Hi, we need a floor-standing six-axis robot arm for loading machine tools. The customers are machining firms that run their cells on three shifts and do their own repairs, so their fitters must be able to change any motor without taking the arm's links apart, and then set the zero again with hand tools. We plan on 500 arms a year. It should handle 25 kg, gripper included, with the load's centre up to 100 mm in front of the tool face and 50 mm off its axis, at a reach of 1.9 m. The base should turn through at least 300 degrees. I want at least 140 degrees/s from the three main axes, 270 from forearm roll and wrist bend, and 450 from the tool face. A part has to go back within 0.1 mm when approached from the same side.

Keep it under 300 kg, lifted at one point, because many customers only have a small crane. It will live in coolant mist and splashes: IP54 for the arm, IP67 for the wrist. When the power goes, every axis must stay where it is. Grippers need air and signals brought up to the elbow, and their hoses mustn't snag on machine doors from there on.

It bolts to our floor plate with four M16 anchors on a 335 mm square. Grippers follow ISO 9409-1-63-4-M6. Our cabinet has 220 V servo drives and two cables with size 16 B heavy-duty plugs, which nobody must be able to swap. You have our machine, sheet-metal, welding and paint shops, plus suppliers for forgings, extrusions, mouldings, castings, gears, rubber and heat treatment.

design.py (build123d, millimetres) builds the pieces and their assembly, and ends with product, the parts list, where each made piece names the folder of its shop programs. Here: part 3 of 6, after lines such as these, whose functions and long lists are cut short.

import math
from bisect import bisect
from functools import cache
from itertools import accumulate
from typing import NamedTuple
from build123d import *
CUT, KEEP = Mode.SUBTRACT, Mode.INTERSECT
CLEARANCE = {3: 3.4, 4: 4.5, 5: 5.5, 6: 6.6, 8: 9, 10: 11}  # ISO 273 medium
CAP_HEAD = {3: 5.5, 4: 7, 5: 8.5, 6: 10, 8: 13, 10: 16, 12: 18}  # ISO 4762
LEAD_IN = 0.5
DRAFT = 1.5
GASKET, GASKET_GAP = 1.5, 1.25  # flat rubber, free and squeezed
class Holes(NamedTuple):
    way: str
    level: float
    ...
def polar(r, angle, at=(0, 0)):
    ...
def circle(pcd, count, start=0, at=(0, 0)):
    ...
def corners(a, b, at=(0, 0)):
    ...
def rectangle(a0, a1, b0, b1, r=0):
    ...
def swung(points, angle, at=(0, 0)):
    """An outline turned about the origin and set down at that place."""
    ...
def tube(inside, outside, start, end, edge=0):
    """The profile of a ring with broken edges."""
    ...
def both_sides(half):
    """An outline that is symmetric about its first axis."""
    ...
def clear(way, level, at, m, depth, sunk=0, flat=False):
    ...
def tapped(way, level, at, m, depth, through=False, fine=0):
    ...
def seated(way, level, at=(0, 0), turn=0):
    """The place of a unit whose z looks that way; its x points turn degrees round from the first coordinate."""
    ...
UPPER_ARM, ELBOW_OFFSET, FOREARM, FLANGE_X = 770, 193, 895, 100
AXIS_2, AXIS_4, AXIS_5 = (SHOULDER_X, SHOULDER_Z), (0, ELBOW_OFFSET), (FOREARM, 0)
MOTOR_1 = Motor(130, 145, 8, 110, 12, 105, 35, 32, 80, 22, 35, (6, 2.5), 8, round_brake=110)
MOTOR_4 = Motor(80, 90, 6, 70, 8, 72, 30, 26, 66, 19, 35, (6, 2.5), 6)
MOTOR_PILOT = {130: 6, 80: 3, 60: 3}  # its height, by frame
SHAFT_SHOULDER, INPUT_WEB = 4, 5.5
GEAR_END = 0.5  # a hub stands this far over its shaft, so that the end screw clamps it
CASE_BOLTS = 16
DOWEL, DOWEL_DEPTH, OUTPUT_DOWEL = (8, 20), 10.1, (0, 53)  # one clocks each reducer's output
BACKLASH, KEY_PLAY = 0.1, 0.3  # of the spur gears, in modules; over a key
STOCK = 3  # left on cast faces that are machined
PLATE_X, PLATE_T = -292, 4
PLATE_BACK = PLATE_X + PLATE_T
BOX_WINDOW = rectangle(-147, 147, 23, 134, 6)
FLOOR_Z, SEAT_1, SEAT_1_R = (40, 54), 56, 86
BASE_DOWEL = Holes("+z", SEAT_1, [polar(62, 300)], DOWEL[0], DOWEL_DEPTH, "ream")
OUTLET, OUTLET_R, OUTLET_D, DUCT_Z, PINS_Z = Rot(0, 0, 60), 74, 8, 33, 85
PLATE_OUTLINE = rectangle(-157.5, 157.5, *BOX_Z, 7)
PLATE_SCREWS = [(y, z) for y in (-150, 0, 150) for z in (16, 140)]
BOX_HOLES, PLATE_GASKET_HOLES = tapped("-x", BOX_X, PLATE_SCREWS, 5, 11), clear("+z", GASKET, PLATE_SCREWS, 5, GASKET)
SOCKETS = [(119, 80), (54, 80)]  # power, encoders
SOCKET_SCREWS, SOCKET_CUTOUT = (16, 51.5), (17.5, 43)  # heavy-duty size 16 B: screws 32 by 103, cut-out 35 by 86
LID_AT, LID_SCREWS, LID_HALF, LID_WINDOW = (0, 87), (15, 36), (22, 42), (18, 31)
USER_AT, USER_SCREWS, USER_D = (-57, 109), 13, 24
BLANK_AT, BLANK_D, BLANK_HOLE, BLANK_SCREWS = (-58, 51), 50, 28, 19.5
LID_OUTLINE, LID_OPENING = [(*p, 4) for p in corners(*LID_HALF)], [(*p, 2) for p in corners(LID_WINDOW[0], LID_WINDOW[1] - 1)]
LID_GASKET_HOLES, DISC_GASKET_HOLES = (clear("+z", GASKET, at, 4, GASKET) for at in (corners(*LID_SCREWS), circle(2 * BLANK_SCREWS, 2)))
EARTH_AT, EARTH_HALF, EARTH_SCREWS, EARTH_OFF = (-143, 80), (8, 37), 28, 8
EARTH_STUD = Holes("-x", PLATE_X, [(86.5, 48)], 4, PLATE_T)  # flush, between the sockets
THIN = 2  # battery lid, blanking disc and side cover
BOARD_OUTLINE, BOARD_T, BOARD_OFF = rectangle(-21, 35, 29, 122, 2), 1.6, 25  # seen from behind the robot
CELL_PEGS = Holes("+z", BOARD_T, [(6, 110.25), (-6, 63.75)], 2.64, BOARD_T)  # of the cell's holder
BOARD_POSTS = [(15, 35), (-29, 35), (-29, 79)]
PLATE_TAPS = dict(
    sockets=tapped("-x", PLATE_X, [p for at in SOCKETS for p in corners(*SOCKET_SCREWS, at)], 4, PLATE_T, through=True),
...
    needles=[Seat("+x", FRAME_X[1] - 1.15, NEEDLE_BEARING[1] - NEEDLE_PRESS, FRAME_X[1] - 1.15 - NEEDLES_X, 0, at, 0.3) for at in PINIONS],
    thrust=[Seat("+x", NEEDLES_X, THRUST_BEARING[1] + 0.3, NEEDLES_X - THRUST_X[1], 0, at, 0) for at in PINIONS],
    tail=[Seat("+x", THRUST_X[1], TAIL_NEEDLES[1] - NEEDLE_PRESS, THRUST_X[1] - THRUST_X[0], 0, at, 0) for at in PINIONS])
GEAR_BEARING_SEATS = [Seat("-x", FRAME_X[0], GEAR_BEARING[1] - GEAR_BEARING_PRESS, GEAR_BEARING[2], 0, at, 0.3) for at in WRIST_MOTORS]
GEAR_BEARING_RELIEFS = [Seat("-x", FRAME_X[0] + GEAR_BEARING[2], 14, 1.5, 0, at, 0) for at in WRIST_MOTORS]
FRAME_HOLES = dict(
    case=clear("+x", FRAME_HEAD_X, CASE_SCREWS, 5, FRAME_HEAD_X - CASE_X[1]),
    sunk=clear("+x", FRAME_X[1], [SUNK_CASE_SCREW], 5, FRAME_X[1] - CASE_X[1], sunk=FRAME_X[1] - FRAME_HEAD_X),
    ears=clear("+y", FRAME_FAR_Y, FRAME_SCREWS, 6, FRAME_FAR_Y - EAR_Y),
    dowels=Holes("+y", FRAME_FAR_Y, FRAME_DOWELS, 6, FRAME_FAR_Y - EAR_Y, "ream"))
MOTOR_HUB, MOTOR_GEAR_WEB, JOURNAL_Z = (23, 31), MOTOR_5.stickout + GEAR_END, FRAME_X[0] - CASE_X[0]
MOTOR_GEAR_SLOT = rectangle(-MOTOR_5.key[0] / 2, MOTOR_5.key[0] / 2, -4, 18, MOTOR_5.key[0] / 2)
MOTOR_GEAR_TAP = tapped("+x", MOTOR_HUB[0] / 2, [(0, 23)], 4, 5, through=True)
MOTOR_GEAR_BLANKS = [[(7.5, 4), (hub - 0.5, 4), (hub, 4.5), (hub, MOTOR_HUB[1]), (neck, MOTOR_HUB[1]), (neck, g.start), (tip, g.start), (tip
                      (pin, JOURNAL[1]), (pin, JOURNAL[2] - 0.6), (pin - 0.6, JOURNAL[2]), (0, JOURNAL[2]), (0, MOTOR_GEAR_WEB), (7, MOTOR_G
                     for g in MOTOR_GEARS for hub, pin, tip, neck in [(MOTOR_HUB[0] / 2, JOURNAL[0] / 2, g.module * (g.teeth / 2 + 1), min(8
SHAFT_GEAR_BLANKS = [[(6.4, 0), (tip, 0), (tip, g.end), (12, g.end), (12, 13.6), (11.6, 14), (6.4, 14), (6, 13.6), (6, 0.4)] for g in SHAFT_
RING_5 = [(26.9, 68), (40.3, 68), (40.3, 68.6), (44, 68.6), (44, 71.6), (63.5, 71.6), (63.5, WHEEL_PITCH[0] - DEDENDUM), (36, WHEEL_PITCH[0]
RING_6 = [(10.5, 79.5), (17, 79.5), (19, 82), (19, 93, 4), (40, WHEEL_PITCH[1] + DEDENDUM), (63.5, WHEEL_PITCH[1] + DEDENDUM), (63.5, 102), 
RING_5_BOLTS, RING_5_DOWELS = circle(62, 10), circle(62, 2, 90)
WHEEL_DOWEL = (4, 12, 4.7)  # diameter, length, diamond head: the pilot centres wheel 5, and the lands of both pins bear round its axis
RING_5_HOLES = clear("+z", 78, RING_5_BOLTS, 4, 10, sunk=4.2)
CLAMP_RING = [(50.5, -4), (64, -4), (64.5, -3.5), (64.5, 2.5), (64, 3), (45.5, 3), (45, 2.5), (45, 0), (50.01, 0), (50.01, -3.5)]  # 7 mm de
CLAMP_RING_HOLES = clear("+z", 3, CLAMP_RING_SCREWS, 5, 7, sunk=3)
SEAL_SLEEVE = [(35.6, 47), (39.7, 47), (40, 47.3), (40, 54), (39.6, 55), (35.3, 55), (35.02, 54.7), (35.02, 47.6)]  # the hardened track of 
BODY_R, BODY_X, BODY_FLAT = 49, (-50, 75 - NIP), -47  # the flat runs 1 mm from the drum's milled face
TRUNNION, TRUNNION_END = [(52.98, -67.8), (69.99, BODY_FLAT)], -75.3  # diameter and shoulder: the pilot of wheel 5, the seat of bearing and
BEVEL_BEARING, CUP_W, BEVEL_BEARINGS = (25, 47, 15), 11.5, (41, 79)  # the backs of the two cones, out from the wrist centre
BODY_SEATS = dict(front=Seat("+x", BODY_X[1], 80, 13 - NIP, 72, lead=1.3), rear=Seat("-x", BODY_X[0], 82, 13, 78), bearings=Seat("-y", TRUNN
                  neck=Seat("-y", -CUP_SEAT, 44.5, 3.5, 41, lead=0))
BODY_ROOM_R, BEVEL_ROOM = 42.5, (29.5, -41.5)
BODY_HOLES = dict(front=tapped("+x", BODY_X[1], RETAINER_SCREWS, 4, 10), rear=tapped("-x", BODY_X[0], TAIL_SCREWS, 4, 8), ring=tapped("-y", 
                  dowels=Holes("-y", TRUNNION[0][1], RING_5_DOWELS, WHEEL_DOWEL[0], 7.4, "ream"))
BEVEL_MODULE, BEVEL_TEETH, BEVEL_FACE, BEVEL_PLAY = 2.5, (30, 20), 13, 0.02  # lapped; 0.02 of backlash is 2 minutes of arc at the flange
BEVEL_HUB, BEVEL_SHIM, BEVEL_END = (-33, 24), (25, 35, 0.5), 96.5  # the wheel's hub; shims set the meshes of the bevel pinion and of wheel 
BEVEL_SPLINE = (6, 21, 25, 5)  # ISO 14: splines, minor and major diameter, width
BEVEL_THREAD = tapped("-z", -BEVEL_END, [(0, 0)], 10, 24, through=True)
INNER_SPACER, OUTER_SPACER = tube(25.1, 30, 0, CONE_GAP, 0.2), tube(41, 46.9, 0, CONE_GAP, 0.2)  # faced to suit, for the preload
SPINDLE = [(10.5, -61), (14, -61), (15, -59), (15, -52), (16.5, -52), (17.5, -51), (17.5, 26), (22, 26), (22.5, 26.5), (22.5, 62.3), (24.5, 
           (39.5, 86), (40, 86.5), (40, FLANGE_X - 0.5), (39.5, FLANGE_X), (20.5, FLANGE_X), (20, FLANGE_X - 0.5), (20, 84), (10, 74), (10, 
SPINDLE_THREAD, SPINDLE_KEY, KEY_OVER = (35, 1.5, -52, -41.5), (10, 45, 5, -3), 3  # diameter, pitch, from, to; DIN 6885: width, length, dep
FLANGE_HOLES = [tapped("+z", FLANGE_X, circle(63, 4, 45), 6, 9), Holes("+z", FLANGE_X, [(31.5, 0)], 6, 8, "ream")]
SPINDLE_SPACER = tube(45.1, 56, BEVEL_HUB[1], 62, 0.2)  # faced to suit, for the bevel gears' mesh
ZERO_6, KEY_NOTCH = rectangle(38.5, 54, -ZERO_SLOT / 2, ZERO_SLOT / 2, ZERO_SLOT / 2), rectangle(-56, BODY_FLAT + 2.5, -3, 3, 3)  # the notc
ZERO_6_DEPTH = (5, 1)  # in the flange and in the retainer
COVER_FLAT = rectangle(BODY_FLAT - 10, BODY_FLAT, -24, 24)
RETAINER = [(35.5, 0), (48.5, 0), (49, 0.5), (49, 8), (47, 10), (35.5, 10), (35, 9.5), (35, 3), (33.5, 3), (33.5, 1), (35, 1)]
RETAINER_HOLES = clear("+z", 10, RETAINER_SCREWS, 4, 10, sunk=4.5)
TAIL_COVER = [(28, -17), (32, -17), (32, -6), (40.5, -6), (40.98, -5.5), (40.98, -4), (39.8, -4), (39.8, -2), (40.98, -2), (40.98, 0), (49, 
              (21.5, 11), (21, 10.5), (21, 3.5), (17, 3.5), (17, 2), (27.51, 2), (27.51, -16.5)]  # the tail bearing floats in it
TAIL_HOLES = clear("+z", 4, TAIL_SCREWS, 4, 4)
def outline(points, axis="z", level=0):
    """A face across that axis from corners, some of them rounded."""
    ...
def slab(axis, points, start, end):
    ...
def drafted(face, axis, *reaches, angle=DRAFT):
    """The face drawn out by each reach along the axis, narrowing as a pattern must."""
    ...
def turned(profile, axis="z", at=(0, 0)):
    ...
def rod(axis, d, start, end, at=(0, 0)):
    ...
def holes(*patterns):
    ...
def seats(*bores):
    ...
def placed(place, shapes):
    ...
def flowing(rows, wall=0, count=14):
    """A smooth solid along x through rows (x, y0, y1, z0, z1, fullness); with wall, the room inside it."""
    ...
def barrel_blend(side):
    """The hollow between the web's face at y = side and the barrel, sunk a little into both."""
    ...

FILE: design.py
@cache
def elbow_skin():
    (right, left), lean = DRUM_3_Y, math.tan(math.radians(1.1))
    web = drafted(outline(WEB, "y"), "y", *WEB_Y, angle=1.1)
    with BuildPart() as skin:
        add(web.fillet(7, [e for e in web.edges() if abs(e.center().Y) > 55]))
        add(turned([(0, BARREL[0][1]), *BARREL, (0, BARREL[-1][1])], "x", AXIS_4))
        add(turned(CHIN, "x", AXIS_4).fuse(*map(barrel_blend, WEB_Y)) & slab("y", NECK, -120, 120))
        add(turned([(0, right), (DRUM_3_R + right * lean, right, 3), (DRUM_3_R, 0), (DRUM_3_R - left * lean, left, 2), (0, left)], "y"))
        for x in TOP_PADS:
            a, b = TOP_PAD_HALF
            add(drafted(outline(rectangle(x - a - 1, x + a + 1, 265, TOP_PAD_Z + STOCK + 1, 3), "y"), "y", -b, b, angle=1.1))
        add(drafted(outline(DRUM_RIB, "y", DRUM_RIB_Y[1]), "y", DRUM_RIB_Y[0] - DRUM_RIB_Y[1], angle=3))
        add([drafted(outline(STOP_LUG_3, "y", -66), "y", STOP_LUG_Y[0] + 66), drafted(outline(ZERO_EAR_3, "y"), "y", WEB_Y[0])])
        add(drafted(outline(USER_PAD, "y", 70), "y", USER_PAD_Y + 2 - 70, angle=3))
    return skin.part

@cache
def elbow_room():
    inner = [(r - ELBOW_WALL, x, *rest) for r, x, *rest in BARREL[2:4]]
    nose, back = ELBOW_SEATS["nose"], NOSE_X - 40
    with BuildPart() as room:
        add(slab("y", WEB_ROOM, WEB_Y[0] + ELBOW_WALL + 1, WEB_Y[1] - ELBOW_WALL - 1))
        add([rod("y", 2 * DRUM_3_R - 2, -100, 100), rod("x", 196, 0, DISH_X + 10, AXIS_4), rod("x", 218, 0, 112, AXIS_4)], mode=CUT)
        barrel = turned([(0, DISH_X + 10), (97.5, DISH_X + 10, 3), *inner, (86.5, back, 3), (0, back)], "x", AXIS_4)
        add(barrel - slab("y", rectangle(BAY_X - 6, 300, 0, BAY_TOP + ELBOW_WALL), -110, 110))
        add([rod("x", 18, BAY_X - 14, BAY_X, p) for p in MOTOR_PLATE_SCREWS], mode=CUT)
        add([rod("y", 14, WEB_Y[1] - ELBOW_BOSS, WEB_Y[1], p) for p in ELBOW_BRACKET_SCREWS], mode=CUT)
        add([slab("y", STOP_LUG_3, WEB_Y[0], WEB_Y[0] + ELBOW_BOSS), rod("y", ELBOW_SEATS["flange"].d + 12, WEB_Y[0], REDUCER_3_Y + ELBOW_WALL)], mode=CUT)
        add(turned([(0, DISH[-1][1]), *DISH[::-1], (76, DISH_X - STOCK), (76, 150), (nose.raw / 2, 150), (nose.raw / 2, NOSE_X + 30), (0, NOSE_X + 30)], "x", AXIS_4))
        add(slab("x", rectangle(-BAY_Y, BAY_Y, -90, BAY_TOP, 4), BAY_X + STOCK - 1.5, NOSE_X + 30))  # bay of motor 4
        add(slab("x", rectangle(-36, 36, MOTOR_4_AT[1] - 38, MOTOR_4_AT[1] + 37, 34), BAY_X - 12, BAY_X + 10))
        add(slab("x", rectangle(-24, 24, -52, 4, 12), BAY_X - 12, BAY_X + 10))
        r, hole, y = ELBOW_SEATS["reducer"].raw / 2, ELBOW_SEATS["motor"].raw / 2, MOTOR_3_Y + STOCK
        step = REDUCER_3_Y + ELBOW_SEATS["reducer"].depth + 1
        add(turned([(0, -105), (r, -105), (r, step), (WHEEL_ROOM_3, step), (WHEEL_ROOM_3, MOTOR_3_WALL, 2), (hole, MOTOR_3_WALL), (hole, y), (MOTOR_POCKET - 1, y), (MOTOR_POCKET - 1, 95), (0, 95)], "y"))
        add(rod("y", ENTRY_D, 40, 85, ENTRY_AT))
        add(slab("y", CLAMP_LEDGE, -LEAD_SCREW - 7, LEAD_SCREW + 7), mode=CUT)  # it stands inside the belt's loop
    return room.part


def make_elbow():
    with BuildPart() as elbow:
        add(elbow_skin())
        add(elbow_room(), mode=CUT)
        split(bisect_by=Plane.YZ.offset(NOSE_X), keep=Keep.BOTTOM)
        split(bisect_by=Plane.XY.offset(TOP_PAD_Z), keep=Keep.BOTTOM)
        add(slab("y", rectangle(110, 220, 170, 250), USER_PAD_Y, 120), mode=CUT)
        add([slab("x", rectangle(-BAY_Y + 1, BAY_Y - 1, -100, BAY_TOP - 1, 10), BAY_X, BAY_X + 6), rod("y", 2 * MOTOR_POCKET - 2, MOTOR_3_Y, 10)], mode=CUT)
        add([*seats(*ELBOW_SEATS.values()), slab("z", swung(ZERO_4, 0, (NOSE_X, 0)), ELBOW_OFFSET + ZERO_4_FLOORS[0], TOP_PAD_Z)], mode=CUT)
        add(holes(*ELBOW_HOLES.values()) + [holes(PLUG_3)[0].moved(p) for p in PLUGS_3], mode=CUT)
    return elbow.part


# ======== Forearm ========

def forearm_loft(wall=0):
    return flowing([(x, y0, y1, -h, h, n) for x, y0, y1, h, n in FORE_ROWS], wall, 20)


def far_side(off):
    """All that lies beyond the forearm's sloping side, moved out by off."""
    return slab("y", rectangle(-520, 0, -120, 120), off, 200).moved(SIDE).fuse(slab("y", rectangle(DRUM_FACE_X, 1000, -120, 120), WRIST_Y[1] + off, 100))


@cache
def forearm_skin():
    with BuildPart() as skin:
        add(forearm_loft())
        add(turned([(0, WRIST_Y[0] - STOCK), (WRIST_R, WRIST_Y[0] - STOCK), (WRIST_R, WRIST_Y[1] + 2), (0, WRIST_Y[1] + 2)], "y", AXIS_5))
        add(far_side(2), mode=CUT)
        add(drafted(outline(TOP_BOSS, "z", 66), "z", 11, angle=5))
        add(drafted(outline(ROOT_RECESS, "z", -80), "z", 80 + ROOT_RECESS_TOP) - forearm_loft(ROOT_RECESS_DEPTH), mode=CUT)
        add([drafted(outline(SCOOP, "z", s * 80), "z", s * (SCOOP_Z - 80)) for s in (-1, 1)], mode=CUT)
    return skin.part


@cache
def forearm_room():
    drum, seat, *_ = DRUM_SEATS
    with BuildPart() as room:
        add(forearm_loft(FORE_WALL))
        add(slab("x", rectangle(-150, 150, -100, 100), ROOT_WALL + 2, ROOM_END), mode=KEEP)
        add(far_side(-12), mode=CUT)
        add([slab("x", rectangle(-120, RAIL_Y + 2, *sorted((s * PINION_Z, s * 80))), *RAIL_X) for s in (-1, 1)], mode=CUT)  # rails for the gear frame
        add(slab("y", POCKET_PAD, -120, FRAME_CHANNEL[0][0] + 1), mode=CUT)
        add([slab("x", FRAME_CHANNEL, *CHANNEL_X), slab("x", HEAD_CHANNEL, CHANNEL_X[0] + 5, RAIL_X[0] - 6)])
        add(slab("x", rectangle(-120, FRAME_FAR_Y + 2, -FRAME_NECK, FRAME_NECK), FRAME_X[1] - 1.5, ROOM_END), mode=CUT)
        add(slab("y", SIDE_WINDOW, -20, 20).moved(SIDE))
        add(rod("x", ROOT_SEATS[0].raw, 280, 345))
        add([rod("x", PINION_WAY, ROOM_END - 5, FOREARM - 40, at) for at in PINIONS])
        floor = seat.level - 2
        add(turned([(0, -135), (drum.raw / 2, -135), (drum.raw / 2, floor), (seat.raw / 2, floor), (seat.raw / 2, -25), (0, -25)], "y", AXIS_5))
    return room.part


def make_forearm():
    with BuildPart() as forearm:
        add(forearm_skin())
        add(forearm_room(), mode=CUT)
        split(bisect_by=Plane.YZ.offset(ROOT_X))
        add([far_side(0), rod("y", 2 * WRIST_R + 2, -120, WRIST_Y[0], AXIS_5), rod("x", 101, ROOT_WALL, ROOT_WALL + 4)], mode=CUT)
        add([slab("y", points, RAIL_Y, RAIL_Y + 6) for points in RAIL_SEATS], mode=CUT)
        add([slab("y", SIDE_POCKET, -120, SIDE_POCKET_Y)] + [slab("y", points, floor, FRAME_FAR_Y + 4) for points, floor in SEAL_FACES], mode=CUT)
        add([slab("z", swung(ZERO_4, 0, (ROOT_X, 0)), ZERO_4_FLOORS[1], 90), slab("y", swung(ZERO_5, 0, AXIS_5), WRIST_Y[1] - ZERO_DEPTH, -40)], mode=CUT)
        add(seats(*ROOT_SEATS, *DRUM_SEATS), mode=CUT)
        add(holes(*FORE_HOLES.values()) + placed(SIDE, holes(SIDE_HOLES)) + [holes(PLUG_5)[0].moved(p) for p in PLUGS_5], mode=CUT)
    return forearm.part


# ======== Turned pieces and gears ========

def turned_piece(profile, *patterns):
    with BuildPart() as piece:
        with BuildSketch(Plane.XZ):
            add(outline(profile))
        revolve(axis=Axis.Z)
        if patterns:
            add(holes(*patterns), mode=CUT)
    return piece.part


def tooth_gaps(gear):
    """All that the hob takes from the rim: 20 degree involutes, a tooth on +x."""
    m, pitch = gear.module, gear.module * gear.teeth / 2
    base, root, tip = pitch * math.cos(math.radians(20)), pitch - 1.25 * m, pitch + m + 0.2
    involute = lambda r: math.tan(a := math.acos(min(base / r, 1))) - a
    half = lambda r: math.degrees(math.pi / (2 * gear.teeth) + BACKLASH * m / (4 * pitch) + involute(r) - involute(pitch))
    foot = max(base, root + 0.35 * m)
    at = lambda r, a: (*polar(r, a), gear.start)
    flanks = [[at(r, s * half(r)) for r in (foot, (foot + tip) / 2, tip)] for s in (-1, 1)]
    floor = [at(root, s * half(foot) * 0.65) for s in (-1, 1)]
    gap = Face(Wire([*(Edge.make_three_point_arc(*f) for f in flanks), Edge.make_line(flanks[0][2], flanks[1][2]), *Wire.make_polygon([flanks[0][0], *floor, flanks[1][0]], close=False).edges()]))
    cutter = Solid.extrude(gap, (0, 0, gear.end - gear.start))
    return [cutter.rotate(Axis.Z, (k + 0.5) * 360 / gear.teeth) for k in range(gear.teeth)]


def keyway(shaft, key, start, end):
    return slab("z", rectangle(0, shaft / 2 + key[1] + KEY_PLAY, -key[0] / 2, key[0] / 2), start, end)


def spur_gear(blank, gear, *cuts):
    with BuildPart() as wheel:
        add(turned(blank))
        add([*tooth_gaps(gear), *cuts], mode=CUT)
    return wheel.part


def make_centre_gear():
    return spur_gear(CENTRE_GEAR_BLANK, CENTRE_GEAR, *holes(CENTRE_GEAR_HOLES))


def make_pinion_1():
    return spur_gear(PINION_1_BLANK, PINION_1, keyway(MOTOR_1.shaft, MOTOR_1.key, 0, 40))


def make_motor_gear(k):
    return spur_gear(MOTOR_GEAR_BLANKS[k], MOTOR_GEARS[k], slab("x", MOTOR_GEAR_SLOT, 0, MOTOR_HUB[0]), *holes(MOTOR_GEAR_TAP))


def make_shaft_gear(k):
    return spur_gear(SHAFT_GEAR_BLANKS[k], SHAFT_GEARS[k], keyway(PINION_TAIL, PINION_KEY, -1, 20))


def make_seal_sleeve():
    return turned_piece(SEAL_SLEEVE)


def make_cable_sleeve_1():
    return turned_piece(SLEEVE_1)


def make_cable_sleeve_4():
    return turned_piece(tube(*SLEEVE_4, *SLEEVE_4_X))


def make_sleeve_collar():
    return turned_piece(SLEEVE_COLLAR)


def make_hub_lid():
    return turned_piece(HUB_LID, HUB_LID_HOLES)


def make_rear_cover():
    return turned_piece(REAR_COVER, REAR_COVER_HOLES)


def make_rear_gasket():
    seat = ELBOW_SEATS["rear"]
    return turned_piece(tube(seat.raw + 2, seat.d - 1, 0, GASKET), clear("+z", GASKET, circle(REAR_PCD, 6), 4, GASKET))


def make_can_gasket():
    return turned_piece(tube(2 * MOTOR_POCKET + 12, 2 * CAN_FLANGE[0], 0, GASKET), clear("+z", GASKET, CAN_SCREWS, 5, GASKET))


def make_turret_seal():
    return turned_piece(TURRET_SEAL)


def make_guide_bush():
    with BuildPart() as bush:
        add(turned(GUIDE_BUSH))
        add(slab("x", GUIDE_SLOT, 0, 40), mode=CUT)
    return bush.part


def make_clamp_ring():
    return turned_piece(CLAMP_RING, CLAMP_RING_HOLES)


def make_wrist_cap():
    return turned_piece(WRIST_CAP, CAP_HOLES)


def make_inner_spacer():
    return turned_piece(INNER_SPACER)


def make_outer_spacer():
    return turned_piece(OUTER_SPACER)


def make_pinion_spacer():
    return turned_piece(tube(*PINION_SPACER))


def make_spindle_spacer():
    return turned_piece(SPINDLE_SPACER)


def make_bearing_retainer():
    top = RETAINER_HOLES.level
    with BuildPart() as retainer:
        add(turned(RETAINER))
        add([slab("z", COVER_FLAT, 0, top), slab("z", KEY_NOTCH, 0, top), slab("z", ZERO_6, top - ZERO_6_DEPTH[1], top), *holes(RETAINER_HOLES)], mode=CUT)
    return retainer.part


def make_tail_cover():
    with BuildPart() as cover:
        add(turned(TAIL_COVER))
        add([slab("z", COVER_FLAT, 0, TAIL_HOLES.level), *holes(TAIL_HOLES)], mode=CUT)
    return cover.part


def spindle_key(start, end):
    width, length, _, middle = SPINDLE_KEY
    return slab("x", rectangle(-width / 2, width / 2, middle - length / 2, middle + length / 2, width / 2), start, end)


def make_tool_spindle():
    with BuildPart() as spindle:
        add(turned(SPINDLE))
        add([*holes(*FLANGE_HOLES), spindle_key(SPINDLE_THREAD[0] / 2 - SPINDLE_KEY[2], 30), slab("z", ZERO_6, FLANGE_X - ZERO_6_DEPTH[0], FLANGE_X)], mode=CUT)
    return spindle.part


def belt_grooves(k, start):
    tip = PULLEY_R[k] - BELT_LAND
    groove = slab("z", [(tip - GROOVE_DEPTH, -GROOVE_W / 2, GROOVE_W / 2), (tip + 1, -GROOVE_W / 2), (tip + 1, GROOVE_W / 2), (tip - GROOVE_DEPTH, GROOVE_W / 2, GROOVE_W / 2)], start, start + PULLEY_FACE)
    return [groove.rotate(Axis.Z, n * 360 / PULLEY_TEETH[k]) for n in range(PULLEY_TEETH[k])]


def make_wave_pulley():
    with BuildPart() as pulley:
        add(turned(WAVE_PULLEY))
        add(belt_grooves(0, -PULLEY_FACE / 2) + holes(*WAVE_PULLEY_HOLES), mode=CUT)
    return pulley.part


# ======== Gear housings ========

@cache
def gearbox_skin():
    low, high, lean = CASE_1_Z[1] - STOCK, TURRET_Z + STOCK, math.tan(math.radians(DRAFT))
    with BuildPart() as skin:
        add(turned([(0, low), (GEARBOX_R - (GEARBOX_PARTING - low) * lean, low), (GEARBOX_R, GEARBOX_PARTING), (GEARBOX_R - (high - GEARBOX_PARTING) * lean, high), (0, high)]))
        add(drafted(outline(MOTOR_1_SHELF, "z", GEARBOX_PARTING), "z", MOTOR_1_Z + 2 - GEARBOX_PARTING, GEARBOX_ROOF - GEARBOX_PARTING))
    return skin.part


@cache
def gearbox_room():
    r, hole, floor = GEARBOX_PILOT.raw / 2, SEAL_1_SEAT.raw / 2, MOTOR_1_Z + 2
    with BuildPart() as room:
        add(turned([(0, 95), (r, 95), (r, GEARBOX_ROOF, 5), (hole, GEARBOX_ROOF), (hole, floor), (101, floor), (101, 225), (0, 225)]))
        add(rod("z", MOTOR_1_SEAT.raw, 129, floor + 5, MOTOR_1_AT))
        add(slab("z", rectangle(0, 135, -MOTOR_1_GAP, MOTOR_1_GAP), floor, 225))
    return room.part


def make_gear_housing():
    with BuildPart() as housing:
        add(gearbox_skin())
        add(gearbox_room(), mode=CUT)
        add(rod("z", 400, CASE_1_Z[1], TURRET_Z), mode=KEEP)
        add([rod("z", 201, MOTOR_1_Z, 180), slab("z", rectangle(0, 170, -MOTOR_1_GAP + 0.5, MOTOR_1_GAP - 0.5), MOTOR_1_Z, 180)], mode=CUT)
        add(seats(GEARBOX_PILOT, SEAL_1_SEAT, MOTOR_1_SEAT), mode=CUT)
        add(holes(*GEARBOX_HOLES.values(), POST_HOLES), mode=CUT)
    return housing.part


def make_gear_frame():
    with BuildPart() as frame:
        add(slab("x", FRAME_HEAD, CASE_X[1], FRAME_HEAD_X))
        add([slab("x", FRAME_WAIST, FRAME_HEAD_X, FRAME_NOSE_X), slab("x", FRAME_NOSE, FRAME_NOSE_X, FRAME_X[1])])
        add([slab("y", seat, FRAME_NEAR_Y, EAR_Y) for seat in EAR_SEATS], mode=CUT)
        add([rod("x", SPIGOT - SPIGOT_PLAY, FRAME_X[0], CASE_X[1], at) for at in SPIGOTS])
        for bores in (*FRAME_SEATS.values(), GEAR_BEARING_SEATS, GEAR_BEARING_RELIEFS):
            add(seats(*bores), mode=CUT)
        add(holes(*FRAME_HOLES.values()), mode=CUT)
    return frame.part


def make_gear_case():
    with BuildPart() as case:
        add(slab("x", FRAME_HEAD, *CASE_X))
        for bores in (CASE_POCKETS, CASE_PILOTS, CASE_ROOMS):
            add(seats(*bores), mode=CUT)
        add(holes(*CASE_HOLES.values()), mode=CUT)
    return case.part


@cache
def wrist_skin():
    with BuildPart() as skin:
        add(rod("x", 2 * BODY_R, BODY_X[0] - 2, BODY_X[1] + 2))
        (pilot, step), (seat, flat) = TRUNNION
        add(turned([(0, 0), (42, 0), (42, flat - 3), (seat / 2 + 2, flat - 3), (seat / 2 + 2, step - 2), (pilot / 2 + 2, step - 2), (pilot / 2 + 2, TRUNNION_END - 2), (0, TRUNNION_END - 2)], "y"))
    return skin.part

@cache
def wrist_room():
    front, rear, neck = (BODY_SEATS[name].raw / 2 for name in ("front", "rear", "neck"))
    collar, (r, floor) = BODY_X[0] + BODY_SEATS["rear"].depth, BEVEL_ROOM
    with BuildPart() as room:
        add(turned([(0, -80), (rear, -80), (rear, collar - 3), (BODY_ROOM_R, collar), (BODY_ROOM_R, 38, 10), (front, 52, 10), (front, 105), (0, 105)], "x"))
        add(turned([(0, 0), (r, 0), (r, floor, 2), (neck, floor), (neck, -105), (0, -105)], "y"))
    return room.part


def make_wrist_body():
    with BuildPart() as body:
        add(wrist_skin())
        add(wrist_room(), mode=CUT)
        add(slab("x", rectangle(TRUNNION_END, 60, -60, 60), *BODY_X), mode=KEEP)
        add([turned(tube(d, 180, -90, y), "y") for d, y in TRUNNION], mode=CUT)
        add([turned([(d / 2 - LEAD_IN, y), (d / 2 + 1, y), (d / 2 + 1, y + LEAD_IN + 1)], "y") for (d, _), y in zip(TRUNNION, (TRUNNION_END, TRUNNION[0][1]))], mode=CUT)
        add(slab("y", ZERO_5, BODY_FLAT - 1, BODY_FLAT + ZERO_DEPTH), mode=CUT)
        add(seats(*BODY_SEATS.values()), mode=CUT)
        add(holes(*BODY_HOLES.values()), mode=CUT)
    return body.part


# ======== Sheet pieces ========

def flat_piece(points, thickness, *cuts):
    with BuildPart() as piece:
        with BuildSketch():
            add(outline(points))
        extrude(amount=thickness)
        add(list(cuts), mode=CUT)
    return piece.part


def make_connector_plate():
    windows = [corners(*SOCKET_CUTOUT, at) for at in SOCKETS] + [corners(*LID_WINDOW, LID_AT)]
    with BuildPart() as plate:
        add(slab("x", PLATE_OUTLINE, PLATE_X, PLATE_BACK))
        add([slab("x", [(*p, 2) for p in window], PLATE_X, PLATE_BACK) for window in windows], mode=CUT)
        add([rod("x", USER_D, PLATE_X, PLATE_BACK, USER_AT), rod("x", BLANK_HOLE, PLATE_X, PLATE_BACK, BLANK_AT)], mode=CUT)
        add(holes(clear("-x", PLATE_X, PLATE_SCREWS, 5, PLATE_T), clear("-x", PLATE_X, BOARD_POSTS, 3, PLATE_T), AIR_HOLES, EARTH_STUD, *PLATE_TAPS.values()), mode=CUT)
    return plate.part


def make_connector_gasket():
    return flat_piece(PLATE_OUTLINE, GASKET, slab("z", BOX_WINDOW, 0, GASKET), *holes(PLATE_GASKET_HOLES))


def make_battery_lid():
    return flat_piece(LID_OUTLINE, THIN, *holes(clear("+z", THIN, corners(*LID_SCREWS), 4, THIN)))


def make_blanking_disc():
    return turned_piece(rectangle(0, BLANK_D / 2, 0, THIN), clear("+z", THIN, circle(2 * BLANK_SCREWS, 2), 4, THIN))


def make_lid_gasket():
    return flat_piece(LID_OUTLINE, GASKET, slab("z", LID_OPENING, 0, GASKET), *holes(LID_GASKET_HOLES))


def make_disc_gasket():
    return turned_piece(rectangle(0, BLANK_D / 2, 0, GASKET), DISC_GASKET_HOLES)


def make_earth_bar():
    return flat_piece([(*p, 2) for p in corners(*EARTH_HALF)], SHEET, *holes(clear("+z", SHEET, circle(2 * EARTH_SCREWS, 2, 90), 4, SHEET), Holes("+z", SHEET, circle(20, 2, 90), 5.5, SHEET)))


def make_battery_board():
    return flat_piece(BOARD_OUTLINE, BOARD_T, *holes(Holes("+z", BOARD_T, [(-y, z) for y, z in BOARD_POSTS], 3.2, BOARD_T), CELL_PEGS))


def make_exit_plate():
    return flat_piece(EXIT_BOX, TAPPED_SHEET, *holes(clear("+z", TAPPED_SHEET, EXIT_SCREWS, 5, TAPPED_SHEET), EXIT_PLATE_TAPS))


def make_exit_gasket():
    mouth = swung(rectangle(0, 70, -EXIT_MOUTH / 2, EXIT_MOUTH / 2), EXIT_SLOPE, EXIT_CLAMP)  # the conduit passes here
    return flat_piece(EXIT_BOX, GASKET, slab("z", EXIT_ROOM, 0, GASKET), slab("z", mouth, 0, GASKET), *holes(clear("+z", GASKET, EXIT_SCREWS, 5, GASKET)))


def make_frame_shim():
    return flat_piece(SHIM_OUTLINE, FRAME_SHIM, *holes(SHIM_HOLES))


def make_side_cover():
    return flat_piece(SIDE_COVER, THIN, rod("z", HOSE_D, 0, THIN, HOSE_AT), *holes(clear("+z", THIN, SIDE_SCREWS, 4, THIN)))


def make_side_gasket():
    return flat_piece(SIDE_COVER, GASKET, slab("z", SIDE_OPENING, 0, GASKET), *holes(SIDE_GASKET_HOLES))


def make_motor_plate():
    r, half = CLEARANCE[6] / 2, MOTOR_PLATE_SLOT / 2
    with BuildPart() as plate:
        add(slab("x", MOTOR_PLATE, BAY_X, BAY_X + MOTOR_PLATE_T))
        add([slab("x", rectangle(y - r, y + r, z - r - half, z + r + half, r), BAY_X, BAY_X + MOTOR_PLATE_T) for y, z in MOTOR_PLATE_SCREWS], mode=CUT)
        add(seats(MOTOR_PLATE_SEAT) + holes(MOTOR_PLATE_HOLES), mode=CUT)
    return plate.part


def knee(angle):
    """From the inner corner of a bracket's bend to where the bend begins."""
    return TAPPED_SHEET * math.tan(math.radians(angle / 2))


def make_shoulder_bracket():
    foot, web, t, half, (gap, floor) = BRACKET_Y, SHOULDER_WEB, TAPPED_SHEET, SHOULDER_HALF, SHOULDER_GAP
    ends = swung([(0, floor), (t, floor)], -CLAMP_LEAN, (CLAMP_Y, web))
    bent = [(foot, SHOULDER_TOP), (foot - t, SHOULDER_TOP), (foot - t, web, 2 * t), (CLAMP_Y, web, t), *ends, (CLAMP_Y + knee(90 + CLAMP_LEAN), web + t, 2 * t), (foot, web + t, t)]
    with BuildPart() as bracket:
        add(slab("x", bent, -half, half))
        add(slab("y", rectangle(-half, half, 0, SHOULDER_TOP, 5), -200, -130), mode=KEEP)
        add(slab("y", [(half, floor), *SHOULDER_PLATE, (-half, floor)], 0, t).moved(CLAMP_PLATE))
        add(slab("y", rectangle(-gap, gap, web - t, SHOULDER_TOP), -200, -130), mode=CUT)
        add(placed(CLAMP_PLATE, [slab("y", points, -t, 2 * t) for points in (rectangle(-gap, gap, floor, 20, 3), *BAND_SLOTS)]), mode=CUT)
        add(holes(clear("-y", foot - t, ARM_HOLES["brackets"].at[:2], 6, t)), mode=CUT)
    return bracket.part


def make_hub_bracket():
    foot, t, neck = BRACKET_Y, TAPPED_SHEET, CONDUIT / 2
    ends = swung([(0, -t), (t, -t)], HUB_LEAN, (HUB_LIP_Y, HUB_LIP))
    bent = [(foot, HUB_LIP - 2 * t), (foot, HUB_LIP, t), (HUB_LIP_Y, HUB_LIP, t), *ends, (HUB_LIP_Y + knee(90 - HUB_LEAN), HUB_LIP + t, 2 * t), (foot - t, HUB_LIP + t, 2 * t), (foot - t, HUB_LIP - 2 * t)]
    tee = lambda half, top: [(x, z, *r) for z, x, *r in both_sides([*half, (top, neck)])]
    with BuildPart() as bracket:
        add(slab("x", bent, -neck, neck))
        add([slab("y", tee(HUB_FOOT, HUB_LIP - 2 * t), foot - t, foot), slab("y", tee(HUB_WINGS, -t), 0, t).moved(HUB_TAB)])
        add(holes(clear("-y", foot - t, ARM_HOLES["brackets"].at[2:], 6, t)) + placed(HUB_TAB, holes(HUB_TAPS)), mode=CUT)
    return bracket.part


def make_harness_post():
    y, z, t, face = POST_Y, MOTOR_1_Z, TAPPED_SHEET, POST_CLAMP_Y
    bent = [(POST_FOOT, z), (POST_FOOT, z + t), (y + t, z + t, t), (y + t, POST_TOP, 2 * t), (face, POST_TOP, 2 * t), (face, TONGUE_END),
            (face + t, TONGUE_END), (face + t, POST_TOP - t, t), (y, POST_TOP - t, t), (y, z, 2 * t)]
    with BuildPart() as post:
        add(slab("x", bent, -POST_HALF, POST_HALF))
        add(slab("y", [(x, z) for z, x in both_sides([(z, POST_HALF), *POST_TAPER])], y, POST_FOOT), mode=KEEP)
        add(slab("x", bent, -TONGUE_HALF, TONGUE_HALF))
        add(holes(clear("+z", z + t, POST_SCREWS, 5, t), POST_TAPS), mode=CUT)
    return post.part


def make_elbow_bracket():
    x, y, t = ELBOW_BRACKET_X, WEB_Y[1], ELBOW_SHEET
    bent = [(BRACKET_LEG_X, y), (x - t, y, ELBOW_BEND), (x - t, -70), (x, -70), (x, y + t, ELBOW_BEND + t), (BRACKET_LEG_X, y + t)]
    with BuildPart() as bracket:
        add(slab("z", bent, -20, 120))
        add(slab("x", ELBOW_BRACKET, 100, 400), mode=KEEP)
        add(holes(clear("+y", y + t, ELBOW_BRACKET_SCREWS, 6, t), ELBOW_TAPS), mode=CUT)
    return bracket.part


# ======== Bought units: servo motors (z along the shaft, plugs on +x) ========

def motor_case(m, start, end):
    """A length of the ribbed square case, its corners hollowed for the screws."""
    half, screw = m.frame / 2, m.pcd / 2 / math.sqrt(2)
    hollow, rib = screw - CAP_HEAD[m.screw] / 2 - 1, m.frame / 65
    side = [(half, -hollow + 2), *((half - deep * rib, s * hollow * f) for s, steps in ((-1, ((0, 0.8), (1, 0.76), (1, 0.62), (0, 0.58))), (1, ((0, 0.58), (1, 0.62), (1, 0.76), (0, 0.8)))) for deep, f in steps),
            (half, hollow - 2), (half - 2, hollow), (hollow, hollow, m.screw / 2 + 2), (hollow, half - 2)]
    return slab("z", [p for turn in range(0, 360, 90) for p in swung(side, turn)], start, end)


def plug_place(m, encoder):
    """The middle of the power or encoder plug, and its half size."""
    size = 7 if m.frame > 100 else 5.5
    z = -m.stator - (m.brake + m.encoder / 2 if encoder else m.brake / 2)
    return Vector(m.frame / 2 + size, (1 if encoder else -1) * (size + 1.5), z), size


def motor_plug(m, encoder):
    at, size = plug_place(m, encoder)
    return slab("x", rectangle(at.Y - size, at.Y + size, at.Z - size - 2, at.Z + size + 2, 2), m.cap / 2 - 6, at.X + size)


def make_motor_stator(m):
    with BuildPart() as stator:
        add(slab("z", [(*p, m.frame * 0.16) for p in corners(m.frame / 2, m.frame / 2)], -m.flange, 0))
        add([motor_case(m, -m.stator, -m.flange), turned(tube(0.7 * m.pilot, m.pilot - 0.03, -1, MOTOR_PILOT[m.frame], 0.4))])
        add([rod("z", 0.5 * m.frame + 1, 8 - m.stator, -m.flange - 4), rod("z", m.shaft + 4.1, -m.stator, 0)], mode=CUT)
        add(holes(clear("+z", 0, circle(m.pcd, 4, 45), m.screw, m.flange)), mode=CUT)
    return stator.part


def make_motor_rotor(m):
    journal, magnets, back = m.shaft / 2 + 2, m.frame / 4, -m.stator - m.brake
    with BuildPart() as rotor:
        add(turned([(0, back - 10), (4.5, back - 10), (4.5, back + 4), (journal, back + 4), (journal, 8.2 - m.stator), (magnets, 8.2 - m.stator), (magnets, -m.flange - 4.2), (journal, -m.flange - 4.2),
                    (journal, SHAFT_SHOULDER), (m.shaft / 2, SHAFT_SHOULDER), (m.shaft / 2, m.stickout - 0.5), (m.shaft / 2 - 0.5, m.stickout), (0, m.stickout)]))
        add(rod("z", 0.56 * m.frame, -m.stator - 9, -m.stator - 5))  # brake disc
        add(slab("x", rectangle(-m.key[0] / 2, m.key[0] / 2, 5, 17, m.key[0] / 2), 0, m.shaft / 2 + m.key[1]))
        add(holes(motor_end_hole(m)), mode=CUT)
    return rotor.part


def motor_end_hole(m):
    return tapped("+z", m.stickout, [(0, 0)], m.end_screw, 2.4 * m.end_screw, through=True)


def make_motor_brake(m):
    start, end = -m.stator - m.brake, -m.stator
    with BuildPart() as brake:
        add([rod("z", m.round_brake, start, end) if m.round_brake else motor_case(m, start, end), motor_plug(m, False)])
        add([rod("z", 0.56 * m.frame + 2, end - 9.3, end - 4.7), rod("z", m.shaft + 5, start, end)], mode=CUT)
    return brake.part


def make_motor_encoder(m):
    end = -m.stator - m.brake
    with BuildPart() as encoder:
        add([turned([(0, end), (m.cap / 2, end), (m.cap / 2, end - m.encoder, 6), (0, end - m.encoder)]), motor_plug(m, True)])
        add(rod("z", 9.4, end - 11, end), mode=CUT)
    return encoder.part


# ======== Bought units: reducers ========

def races(r, levels, size):
    """The main bearings' rows of balls as ridges on a profile that rises at radius r."""
    return [p for z in levels for p in ((r, z - size), (r + size, z), (r, z + size))]


def dowel_hole(way, level, at):
    return Holes(way, level, [at], DOWEL[0] + 0.02, DOWEL_DEPTH + 1)


def spur_wheels(sun, radius, start, end, root):
    centres = circle(sun + 1 + 2 * radius, 3, 30)
    return [rod("z", 2 * radius, start, end, p) for p in centres] + [rod("z", 0.6 * radius, start, root, p) for p in centres]


def make_cycloid_case(c):
    bore, rows = c.output / 2 + 0.3, (9 - c.spigot_l, c.flange_t - 4)
    r = c.spigot / 2 - 0.01
    with BuildPart() as case:
        add(turned([(bore, -c.spigot_l), *races(bore, rows, 4), (bore, c.proud - 10), (bore + 7, c.proud - 10), (bore + 7, c.flange_t), (c.flange / 2 - 1, c.flange_t), (c.flange / 2, c.flange_t - 1), (c.flange / 2, 0),
                    (r, 0), (r, -3), (r - 2.4, -3), (r - 2.4, -7), (r, -7), (r, 1 - c.spigot_l), (r - 1, -c.spigot_l)]))
        add(holes(clear("+z", c.flange_t, circle(c.pcd, CASE_BOLTS), c.screw, c.flange_t, sunk=c.sunk)), mode=CUT)
    return case.part


def cycloid_threads(c):
    return tapped("+z", c.proud, c.bolts, c.bolt, 2 * c.bolt + 2, through=True)


def make_cycloid_carrier(c):
    r, rows, back = c.output / 2 - 0.01, (9 - c.spigot_l, c.flange_t - 4), 1 - c.spigot_l
    with BuildPart() as carrier:
        add(turned([(c.sun / 2 + 0.3, back), (r, back), *races(r, rows, 4), (r, c.proud - 0.5), (r - 0.5, c.proud), (0, c.proud), (0, c.proud - 12), (c.sun / 2 + 0.3, c.proud - 12)]))
        add(spur_wheels(c.sun, 0.15 * c.spigot, -c.length, back - 1, back + 1))
        add(holes(cycloid_threads(c), dowel_hole("+z", c.proud, OUTPUT_DOWEL)), mode=CUT)
    return carrier.part


def make_input_gear(c, m):
    end = m.stickout + GEAR_END
    with BuildPart() as gear:
        add(turned([(m.shaft / 2, SHAFT_SHOULDER), (18, SHAFT_SHOULDER), (18, 17.5), (c.sun / 2, 17.5), (c.sun / 2, end + INPUT_WEB), (4.5, end + INPUT_WEB), (4.5, end), (m.shaft / 2, end)]))
        add(keyway(m.shaft, m.key, 0, 17.4), mode=CUT)
    return gear.part


def make_hollow_case():
    (low, high), r = CASE_1_Z, CASE_1_SPIGOT / 2 - 0.01
    with BuildPart() as case:
        add(turned([(92.3, 61), *races(92.3, (70, 100), 5), (92.3, high + 4), (r - 0.5, high + 4), (r, high + 3.5), (r, high), (102, high), (102, high - 2.4), (106, high - 2.4), (106, high),
                    (CASE_1_R, high), (CASE_1_R, low), (106, low), (106, 63), (104, 61)]))
        add(holes(clear("-z", low, CASE_1_BOLTS, 10, high - low)), mode=CUT)
    return case.part


def make_hollow_carrier():
    with BuildPart() as carrier:
        add(turned([(40, SEAT_1), (84, SEAT_1), (84, 61), (92, 61), *races(92, (70, 100), 5), (92, 108), (30, 108), *races(30, (86, 102), 3)[::-1], (30, SEAT_1 + 4), (40, SEAT_1 + 4)]))
        add(spur_wheels(67, 26, 120, 110, 107))
        add(holes(HOLLOW_THREADS, dowel_hole("-z", SEAT_1, BASE_DOWEL.at[0])), mode=CUT)
        add(placed(OUTLET, [rod("z", OUTLET_D, SEAT_1, PINS_Z + OUTLET_D, (OUTLET_R, 0)), rod("x", OUTLET_D - 1, OUTLET_R, 95, (0, PINS_Z))]), mode=CUT)
    return carrier.part


def make_hollow_input():
    top, pilot = CENTRE_GEAR.start, CENTRE_PILOT / 2 - 0.01
    return turned_piece([(26, 80), (29.9, 80), *races(29.9, (86, 102), 3), (29.9, 108.3), (33.5, 108.3), (33.5, 122), (42, 122), (42, top), (pilot, top), (pilot, top + 4), (26, top + 4)], HOLLOW_INPUT_THREADS)


def make_wave_housing():
    (flange, thick), (body, depth), room, shaft = WAVE_FLANGE, WAVE_BODY, WAVE_OUTPUT / 2 + 0.3, WAVE_BORE / 2 + 3.8
    top = OUTPUT_4_X - NOSE_X - 4
    return turned_piece([(shaft, -depth), (body / 2 - 0.8, -depth), (body / 2 - 0.01, 0.8 - depth), (body / 2 - 0.01, 0), (flange / 2, 0), (flange / 2, thick, 2), (body / 2, thick), (body / 2, top), (room, top),
                         *races(room, (14,), 4)[::-1], (room, 2), (shaft, 2)], clear("+z", thick, WAVE_BOLTS, 6, thick))


def make_wave_output():
    r, top, shaft = WAVE_OUTPUT / 2 - 0.01, OUTPUT_4_X - NOSE_X, WAVE_BORE / 2 + 3.8
    return turned_piece([(shaft, 2.3), (r, 2.3), *races(r, (14,), 4), (r, top - 0.5), (r - 0.5, top), (shaft, top)], WAVE_OUTPUT_THREADS, dowel_hole("+z", top, WAVE_DOWEL))


def make_wave_input():
    (d, length), r = WAVE_INPUT, WAVE_BORE / 2
    return turned_piece([(r, -length), (d / 2, -length), (d / 2, -WAVE_BODY[1] - 0.4), (r + 3.5, -WAVE_BODY[1] - 0.4), (r + 3.5, OUTPUT_4_X - NOSE_X - 1), (r, OUTPUT_4_X - NOSE_X - 1)], WAVE_INPUT_THREADS)


def thread_half(d):
    """Half the width of the hypoid pinion's thread, d from its axis."""
    return math.pi * HYPOID_MODULE / 4 + (PINION_R - d) * math.tan(math.radians(20))


def hypoid_flanks(r, h):
    """The angles between which the pinion's thread, rolling past, leaves a tooth of the wheel at radius r and h over the pitch plane."""
    drop, rise, swept = PINION_R - h, HYPOID_LEAD / (2 * math.pi), []
    for k in range(-50, 51):
        aside = math.sqrt((PINION_R + DEDENDUM + 0.4) ** 2 - drop ** 2) * k / 50
        x = -math.sqrt(r ** 2 - (PINION_Z + aside) ** 2)
        middle = math.atan2(PINION_Z + aside, x) + (x + rise * math.atan2(aside, drop)) / (rise * HYPOID_RATIO)
        swept += [middle + s * (thread_half(math.hypot(aside, drop)) + HYPOID_PLAY) / (rise * HYPOID_RATIO) for s in (-1, 1)]
    return max(swept), min(swept) + 2 * math.pi / HYPOID_TEETH


def hypoid_section(r):
    """A flat cut across one tooth of the wheel."""
    middle = sum(hypoid_flanks(r, 0)) / 2
    corner = lambda h, s: (r, r * math.tan(hypoid_flanks(r / math.cos(hypoid_flanks(r, h)[s] - middle), h)[s] - middle), h)
    a, b = ([corner(h, s) for h in (-DEDENDUM - 0.1, -0.15, ADDENDUM)] for s in (0, 1))
    edges = [Edge.make_spline(a, parameters=[0, 1, 2]), Edge.make_line(a[2], b[2]), Edge.make_spline(b[::-1], parameters=[0, 1, 2]), Edge.make_line(b[0], a[0])]
    return Wire(edges).rotate(Axis.Z, math.degrees(middle))


def hypoid_teeth(pitch_plane):
    inner, outer = HYPOID_FACE
    tooth = Solid.make_loft([hypoid_section(inner + (outer - inner) * k / 4) for k in range(5)])
    return [tooth.moved(pitch_plane * Rot(0, 0, n * 360 / HYPOID_TEETH)) for n in range(HYPOID_TEETH)]


def splines(start, end, play=0):
    count, _, major, width = BEVEL_SPLINE
    return [slab("z", swung(rectangle(5, major / 2 + 0.1, -width / 2 - play, width / 2 + play), n * 360 / count), start, end) for n in range(count)]


def make_hypoid_wheel_5():
    with BuildPart() as wheel:
        add(turned(RING_5))
        add(holes(RING_5_HOLES, Holes("+z", RING_5_HOLES.level, RING_5_DOWELS, WHEEL_DOWEL[0] + 0.02, RING_5_HOLES.depth)), mode=CUT)
        add(hypoid_teeth(seated("+z", WHEEL_PITCH[0])))
    return wheel.part


def make_hypoid_wheel_6():
    with BuildPart() as wheel:
        add(turned(RING_6))
        add(splines(BEVEL_BEARINGS[1], BEVEL_END + 1, 0.005), mode=CUT)
        add(hypoid_teeth(seated("-z", WHEEL_PITCH[1])))
    return wheel.part


def pinion_key():
    (width, over), r = PINION_KEY, PINION_TAIL / 2
    return slab("x", rectangle(-width / 2, width / 2, SHAFT_GEAR_X + 1.5, SHAFT_GEAR_X + 13.5, width / 2), r + over - width, r + over)


def make_pinion_key():
    with BuildPart() as key:
        add(pinion_key())
    return key.part


def make_hypoid_pinion():
    (start, end), root, tip, pitch = PINION_HEAD, PINION_R - DEDENDUM, PINION_R + ADDENDUM, HYPOID_LEAD / HYPOID_STARTS
    tail, step, shoulder = SHAFT_GEAR_X + 0.5, PINION_SPACER[3], THRUST_X[1] + THRUST_BEARING[2]
    gap = Face(Wire.make_polygon([(d, 0, pitch / 2 + s * (pitch / 2 - thread_half(d))) for d, s in ((root, -1), (tip + 0.2, -1), (tip + 0.2, 1), (root, 1))]))
    turn = Solid.sweep(gap, Wire([Edge.make_helix(HYPOID_LEAD, HYPOID_LEAD, root, lefthand=True)]), is_frenet=True)
    thin, middle, thick = PINION_TAIL / 2, TAIL_NEEDLES[0] / 2, NEEDLE_BEARING[0] / 2
    with BuildPart() as pinion:
        add(rod("z", 2 * tip, start, end))
        for k in range(math.floor((start - FOREARM) / pitch) - HYPOID_STARTS - 1, math.ceil((end - FOREARM) / pitch)):
            add(turn.moved(Pos(0, 0, FOREARM + k * pitch)), mode=CUT)
        add(turned([(0, tail), (thin - 0.3, tail), (thin, tail + 0.3), (thin, step), (middle - 0.3, step), (middle, step + 0.3), (middle, shoulder), (thick - 0.3, shoulder), (thick, shoulder + 1),
                    (thick, start - 5), (tip + 0.2, start), (0, start)]))
        add([pinion_key(), *holes(PINION_END)], mode=CUT)
    return pinion.part


def bevel_gear(k, phase, hub):
    """A straight bevel gear below its apex at the origin, with 20 degree involutes on its back cone; hub is the rest of its profile."""
    m, teeth = BEVEL_MODULE, BEVEL_TEETH[k]
    cone = math.atan2(teeth, BEVEL_TEETH[1 - k])
    reach, back = m * teeth / 2 / math.sin(cone), m * teeth / 2 / math.cos(cone)
    small, base = 1 - BEVEL_FACE / reach, back * math.cos(math.radians(20))
    at = lambda h, f=1: (f * (reach * math.sin(cone) + h * math.cos(cone)), f * (h * math.sin(cone) - reach * math.cos(cone)))
    involute = lambda r: math.tan(a := math.acos(min(base / r, 1))) - a
    half = lambda r: (math.pi * m - BEVEL_PLAY) / (4 * back) + involute(back) - involute(r)
    foot, ends = max(base + 0.05, back - m), []
    for f in (1, small):
        spots = lambda s, *radii: [(x, s * f * r * math.sin(half(r)), z) for r in radii for x, z in [at(r * math.cos(half(r)) - back, f)]]
        a, b = (spots(s, back - 1.5 * m, *(foot + (back + m - foot) * (n / 5) ** 1.5 for n in range(6))) for s in (1, -1))
        flanks = [Edge.make_spline(side, parameters=list(range(6))) for side in (a[1:], b[:0:-1])]
        ends.append(Wire([Edge.make_line(*a[:2]), flanks[0], Edge.make_line(a[-1], b[-1]), flanks[1], Edge.make_line(b[1], b[0]), Edge.make_line(b[0], a[0])]))
    tooth = Solid.make_loft(ends, ruled=True)
    with BuildPart() as gear:
        add(turned([at(-1.25 * m, small - 0.004), at(-1.25 * m, 1.004), *hub]))
        add([tooth.rotate(Axis.Z, (n + phase) * 360 / teeth) for n in range(teeth)])
    return gear.part

def make_bevel_wheel():
    (back, front), r = BEVEL_HUB, SPINDLE_THREAD[0] / 2
    with BuildPart() as wheel:
        add(bevel_gear(0, 0, [(35, back + 3), (22.5, back + 3), (22.5, back), (r, back), (r, front), (24, front), (24, -19.5)]))
        add(keyway(2 * r, (SPINDLE_KEY[0], KEY_OVER), back, front), mode=CUT)
    return wheel.part


def make_bevel_pinion():
    back, r, last = BEVEL_SHIM[2] - BEVEL_BEARINGS[0], BEVEL_BEARING[0] / 2, -BEVEL_BEARINGS[1] - 0.2
    with BuildPart() as pinion:
        add(bevel_gear(1, 0.5, [(21, back), (r, back), (r, 0.5 - BEVEL_END), (r - 0.5, -BEVEL_END), (0, -BEVEL_END), (0, -27.7)]))
        add([turned(tube(BEVEL_SPLINE[1] - 0.02, 2 * r + 2, -BEVEL_END, last)) - splines(-BEVEL_END, last), *holes(BEVEL_THREAD)], mode=CUT)
    return pinion.part


def belt_point(s, h):
    """The point s along the belt from the top of the large pulley, h outside the pitch line."""
    (r1, r2), a = PULLEY_R, BELT_SLANT
    run, wrap = BELT_CENTRES * math.cos(a), r2 * (math.pi - 2 * a)
    if s < run:
        return (r1 + h) * math.sin(a) + s * math.cos(a), (r1 + h) * math.cos(a) - s * math.sin(a)
    if s < run + wrap:
        return polar(r2 + h, math.degrees(math.pi / 2 - a - (s - run) / r2), (BELT_CENTRES, 0))
    s -= run + wrap
    if s < run:
        return BELT_CENTRES + (r2 + h) * math.sin(a) - s * math.cos(a), -(r2 + h) * math.cos(a) - s * math.sin(a)
    return polar(r1 + h, math.degrees(a - math.pi / 2 - (s - run) / r1))


def pulley_turn(k):
    """Where a tooth of the belt lies on that pulley."""
    x, y = belt_point((85.5, 35.5)[k] * BELT_PITCH, 0)
    return math.degrees(math.atan2(y, x - k * BELT_CENTRES))


def make_belt():
    half = [(u, -BELT_LAND - depth) for u, depth in BELT_TOOTH]
    inside = [belt_point((k + 0.5) * BELT_PITCH + u, h) for k in range(BELT_TEETH) for u, h in [(-u, h) for u, h in half[::-1]] + half]
    r1, r2 = (r + BELT_BACK for r in PULLEY_R)
    top1, top2 = polar(r1, 90 - math.degrees(BELT_SLANT)), polar(r2, 90 - math.degrees(BELT_SLANT), (BELT_CENTRES, 0))
    with BuildPart() as belt:
        with BuildLine(Plane.XY.offset(-BELT_W / 2)) as back:
            Line(top1, top2)
            ThreePointArc(top2, (BELT_CENTRES + r2, 0), (top2[0], -top2[1]))
            Line((top2[0], -top2[1]), (top1[0], -top1[1]))
            ThreePointArc((top1[0], -top1[1]), (-r1, 0), top1)
        extrude(Face(back.wire(), [Wire.make_polygon([(x, y, -BELT_W / 2) for x, y in inside])]), amount=BELT_W, dir=(0, 0, 1))
    return belt.part


def make_motor_pulley():
    tip, start, r = PULLEY_R[1] - BELT_LAND, BAY_X + MOTOR_PLATE_T - BELT_X - PULLEY_FACE / 2, MOTOR_4.shaft / 2
    end = start + PULLEY_FACE
    with BuildPart() as pulley:
        add(turned([(r, SHAFT_SHOULDER), (19, SHAFT_SHOULDER), (19, start - 1.5), (34, start - 1.5), (34, start), (tip, start), (tip, end), (34, end), (34, end + 1.5), (16, end + 1.5), (16, MOTOR_4.stickout + 0.5), (r, MOTOR_4.stickout + 0.5)]))
        add([*belt_grooves(1, start), keyway(MOTOR_4.shaft, MOTOR_4.key, 0, 40)], mode=CUT)
    return pulley.part


# ======== Bought parts: bearings, seals, fittings, screws ========

def make_inner_ring(bore, outside, width, roller):
    r = (bore + outside) / 4 - 0.2
    return turned_piece([(bore / 2 + 0.3, 0), (r - roller / 2, 0), *races(r - roller / 2, (width / 2,), roller), (r - roller / 2, width), (bore / 2 + 0.3, width), (bore / 2, width - 0.3), (bore / 2, 0.3)])


def make_outer_ring(bore, outside, width, roller):
    r = (bore + outside) / 4 - 0.1
    return turned_piece([(outside / 2 - 0.3, 0), (r + roller / 3, 0), (r + roller / 3, 0.5), (r - roller / 2, 0.5), *races(r - roller / 2, (width / 2,), roller), (r - roller / 2, width - 0.5), (r + roller / 3, width - 0.5),
                         (r + roller / 3, width), (outside / 2 - 0.3, width), (outside / 2, width - 0.3), (outside / 2, 0.3)])


def make_taper_cone():
    r, width = BEVEL_BEARING[0] / 2, BEVEL_BEARING[2]
    return turned_piece([(r + 0.6, 0), (17.5, 0), (17.5, 1.5), (21.2, 2.5), (21.6, 4), (19, width - 1), (16, width - 1), (16, width), (r + 0.3, width), (r, width - 0.3), (r, 0.6)])


def make_taper_cup():
    r, width = BEVEL_BEARING[1] / 2, BEVEL_BEARING[2]
    return turned_piece([(21.85, width - CUP_W), (r - 0.3, width - CUP_W), (r, width - CUP_W + 0.3), (r, width - 0.6), (r - 0.6, width), (18.85, width)])


def make_needle_bearing(bore, outside, width):
    r, rim = bore / 2 + 0.02, outside / 2  # the needles are drawn as one ring
    return turned_piece([(r + 0.6, 0), (rim - 0.3, 0), (rim, 0.3), (rim, width - 0.3), (rim - 0.3, width), (r + 0.6, width), (r + 0.6, width - 2), (r, width - 2), (r, 2), (r + 0.6, 2)])


def make_housing_washer():
    bore, outside, _ = THRUST_BEARING
    return turned_piece(tube(bore + 1, outside, 0, 2.75, 0.3))


def make_shaft_washer():
    r, rim, width = THRUST_BEARING[0] / 2, THRUST_BEARING[1] / 2, THRUST_BEARING[2]  # with its rollers
    return turned_piece([(r + 1.5, 2.75), (rim - 1, 2.75), (rim - 1, width - 2.75), (rim, width - 2.75), (rim, width), (r, width), (r, width - 2.75), (r + 1.5, width - 2.75)])
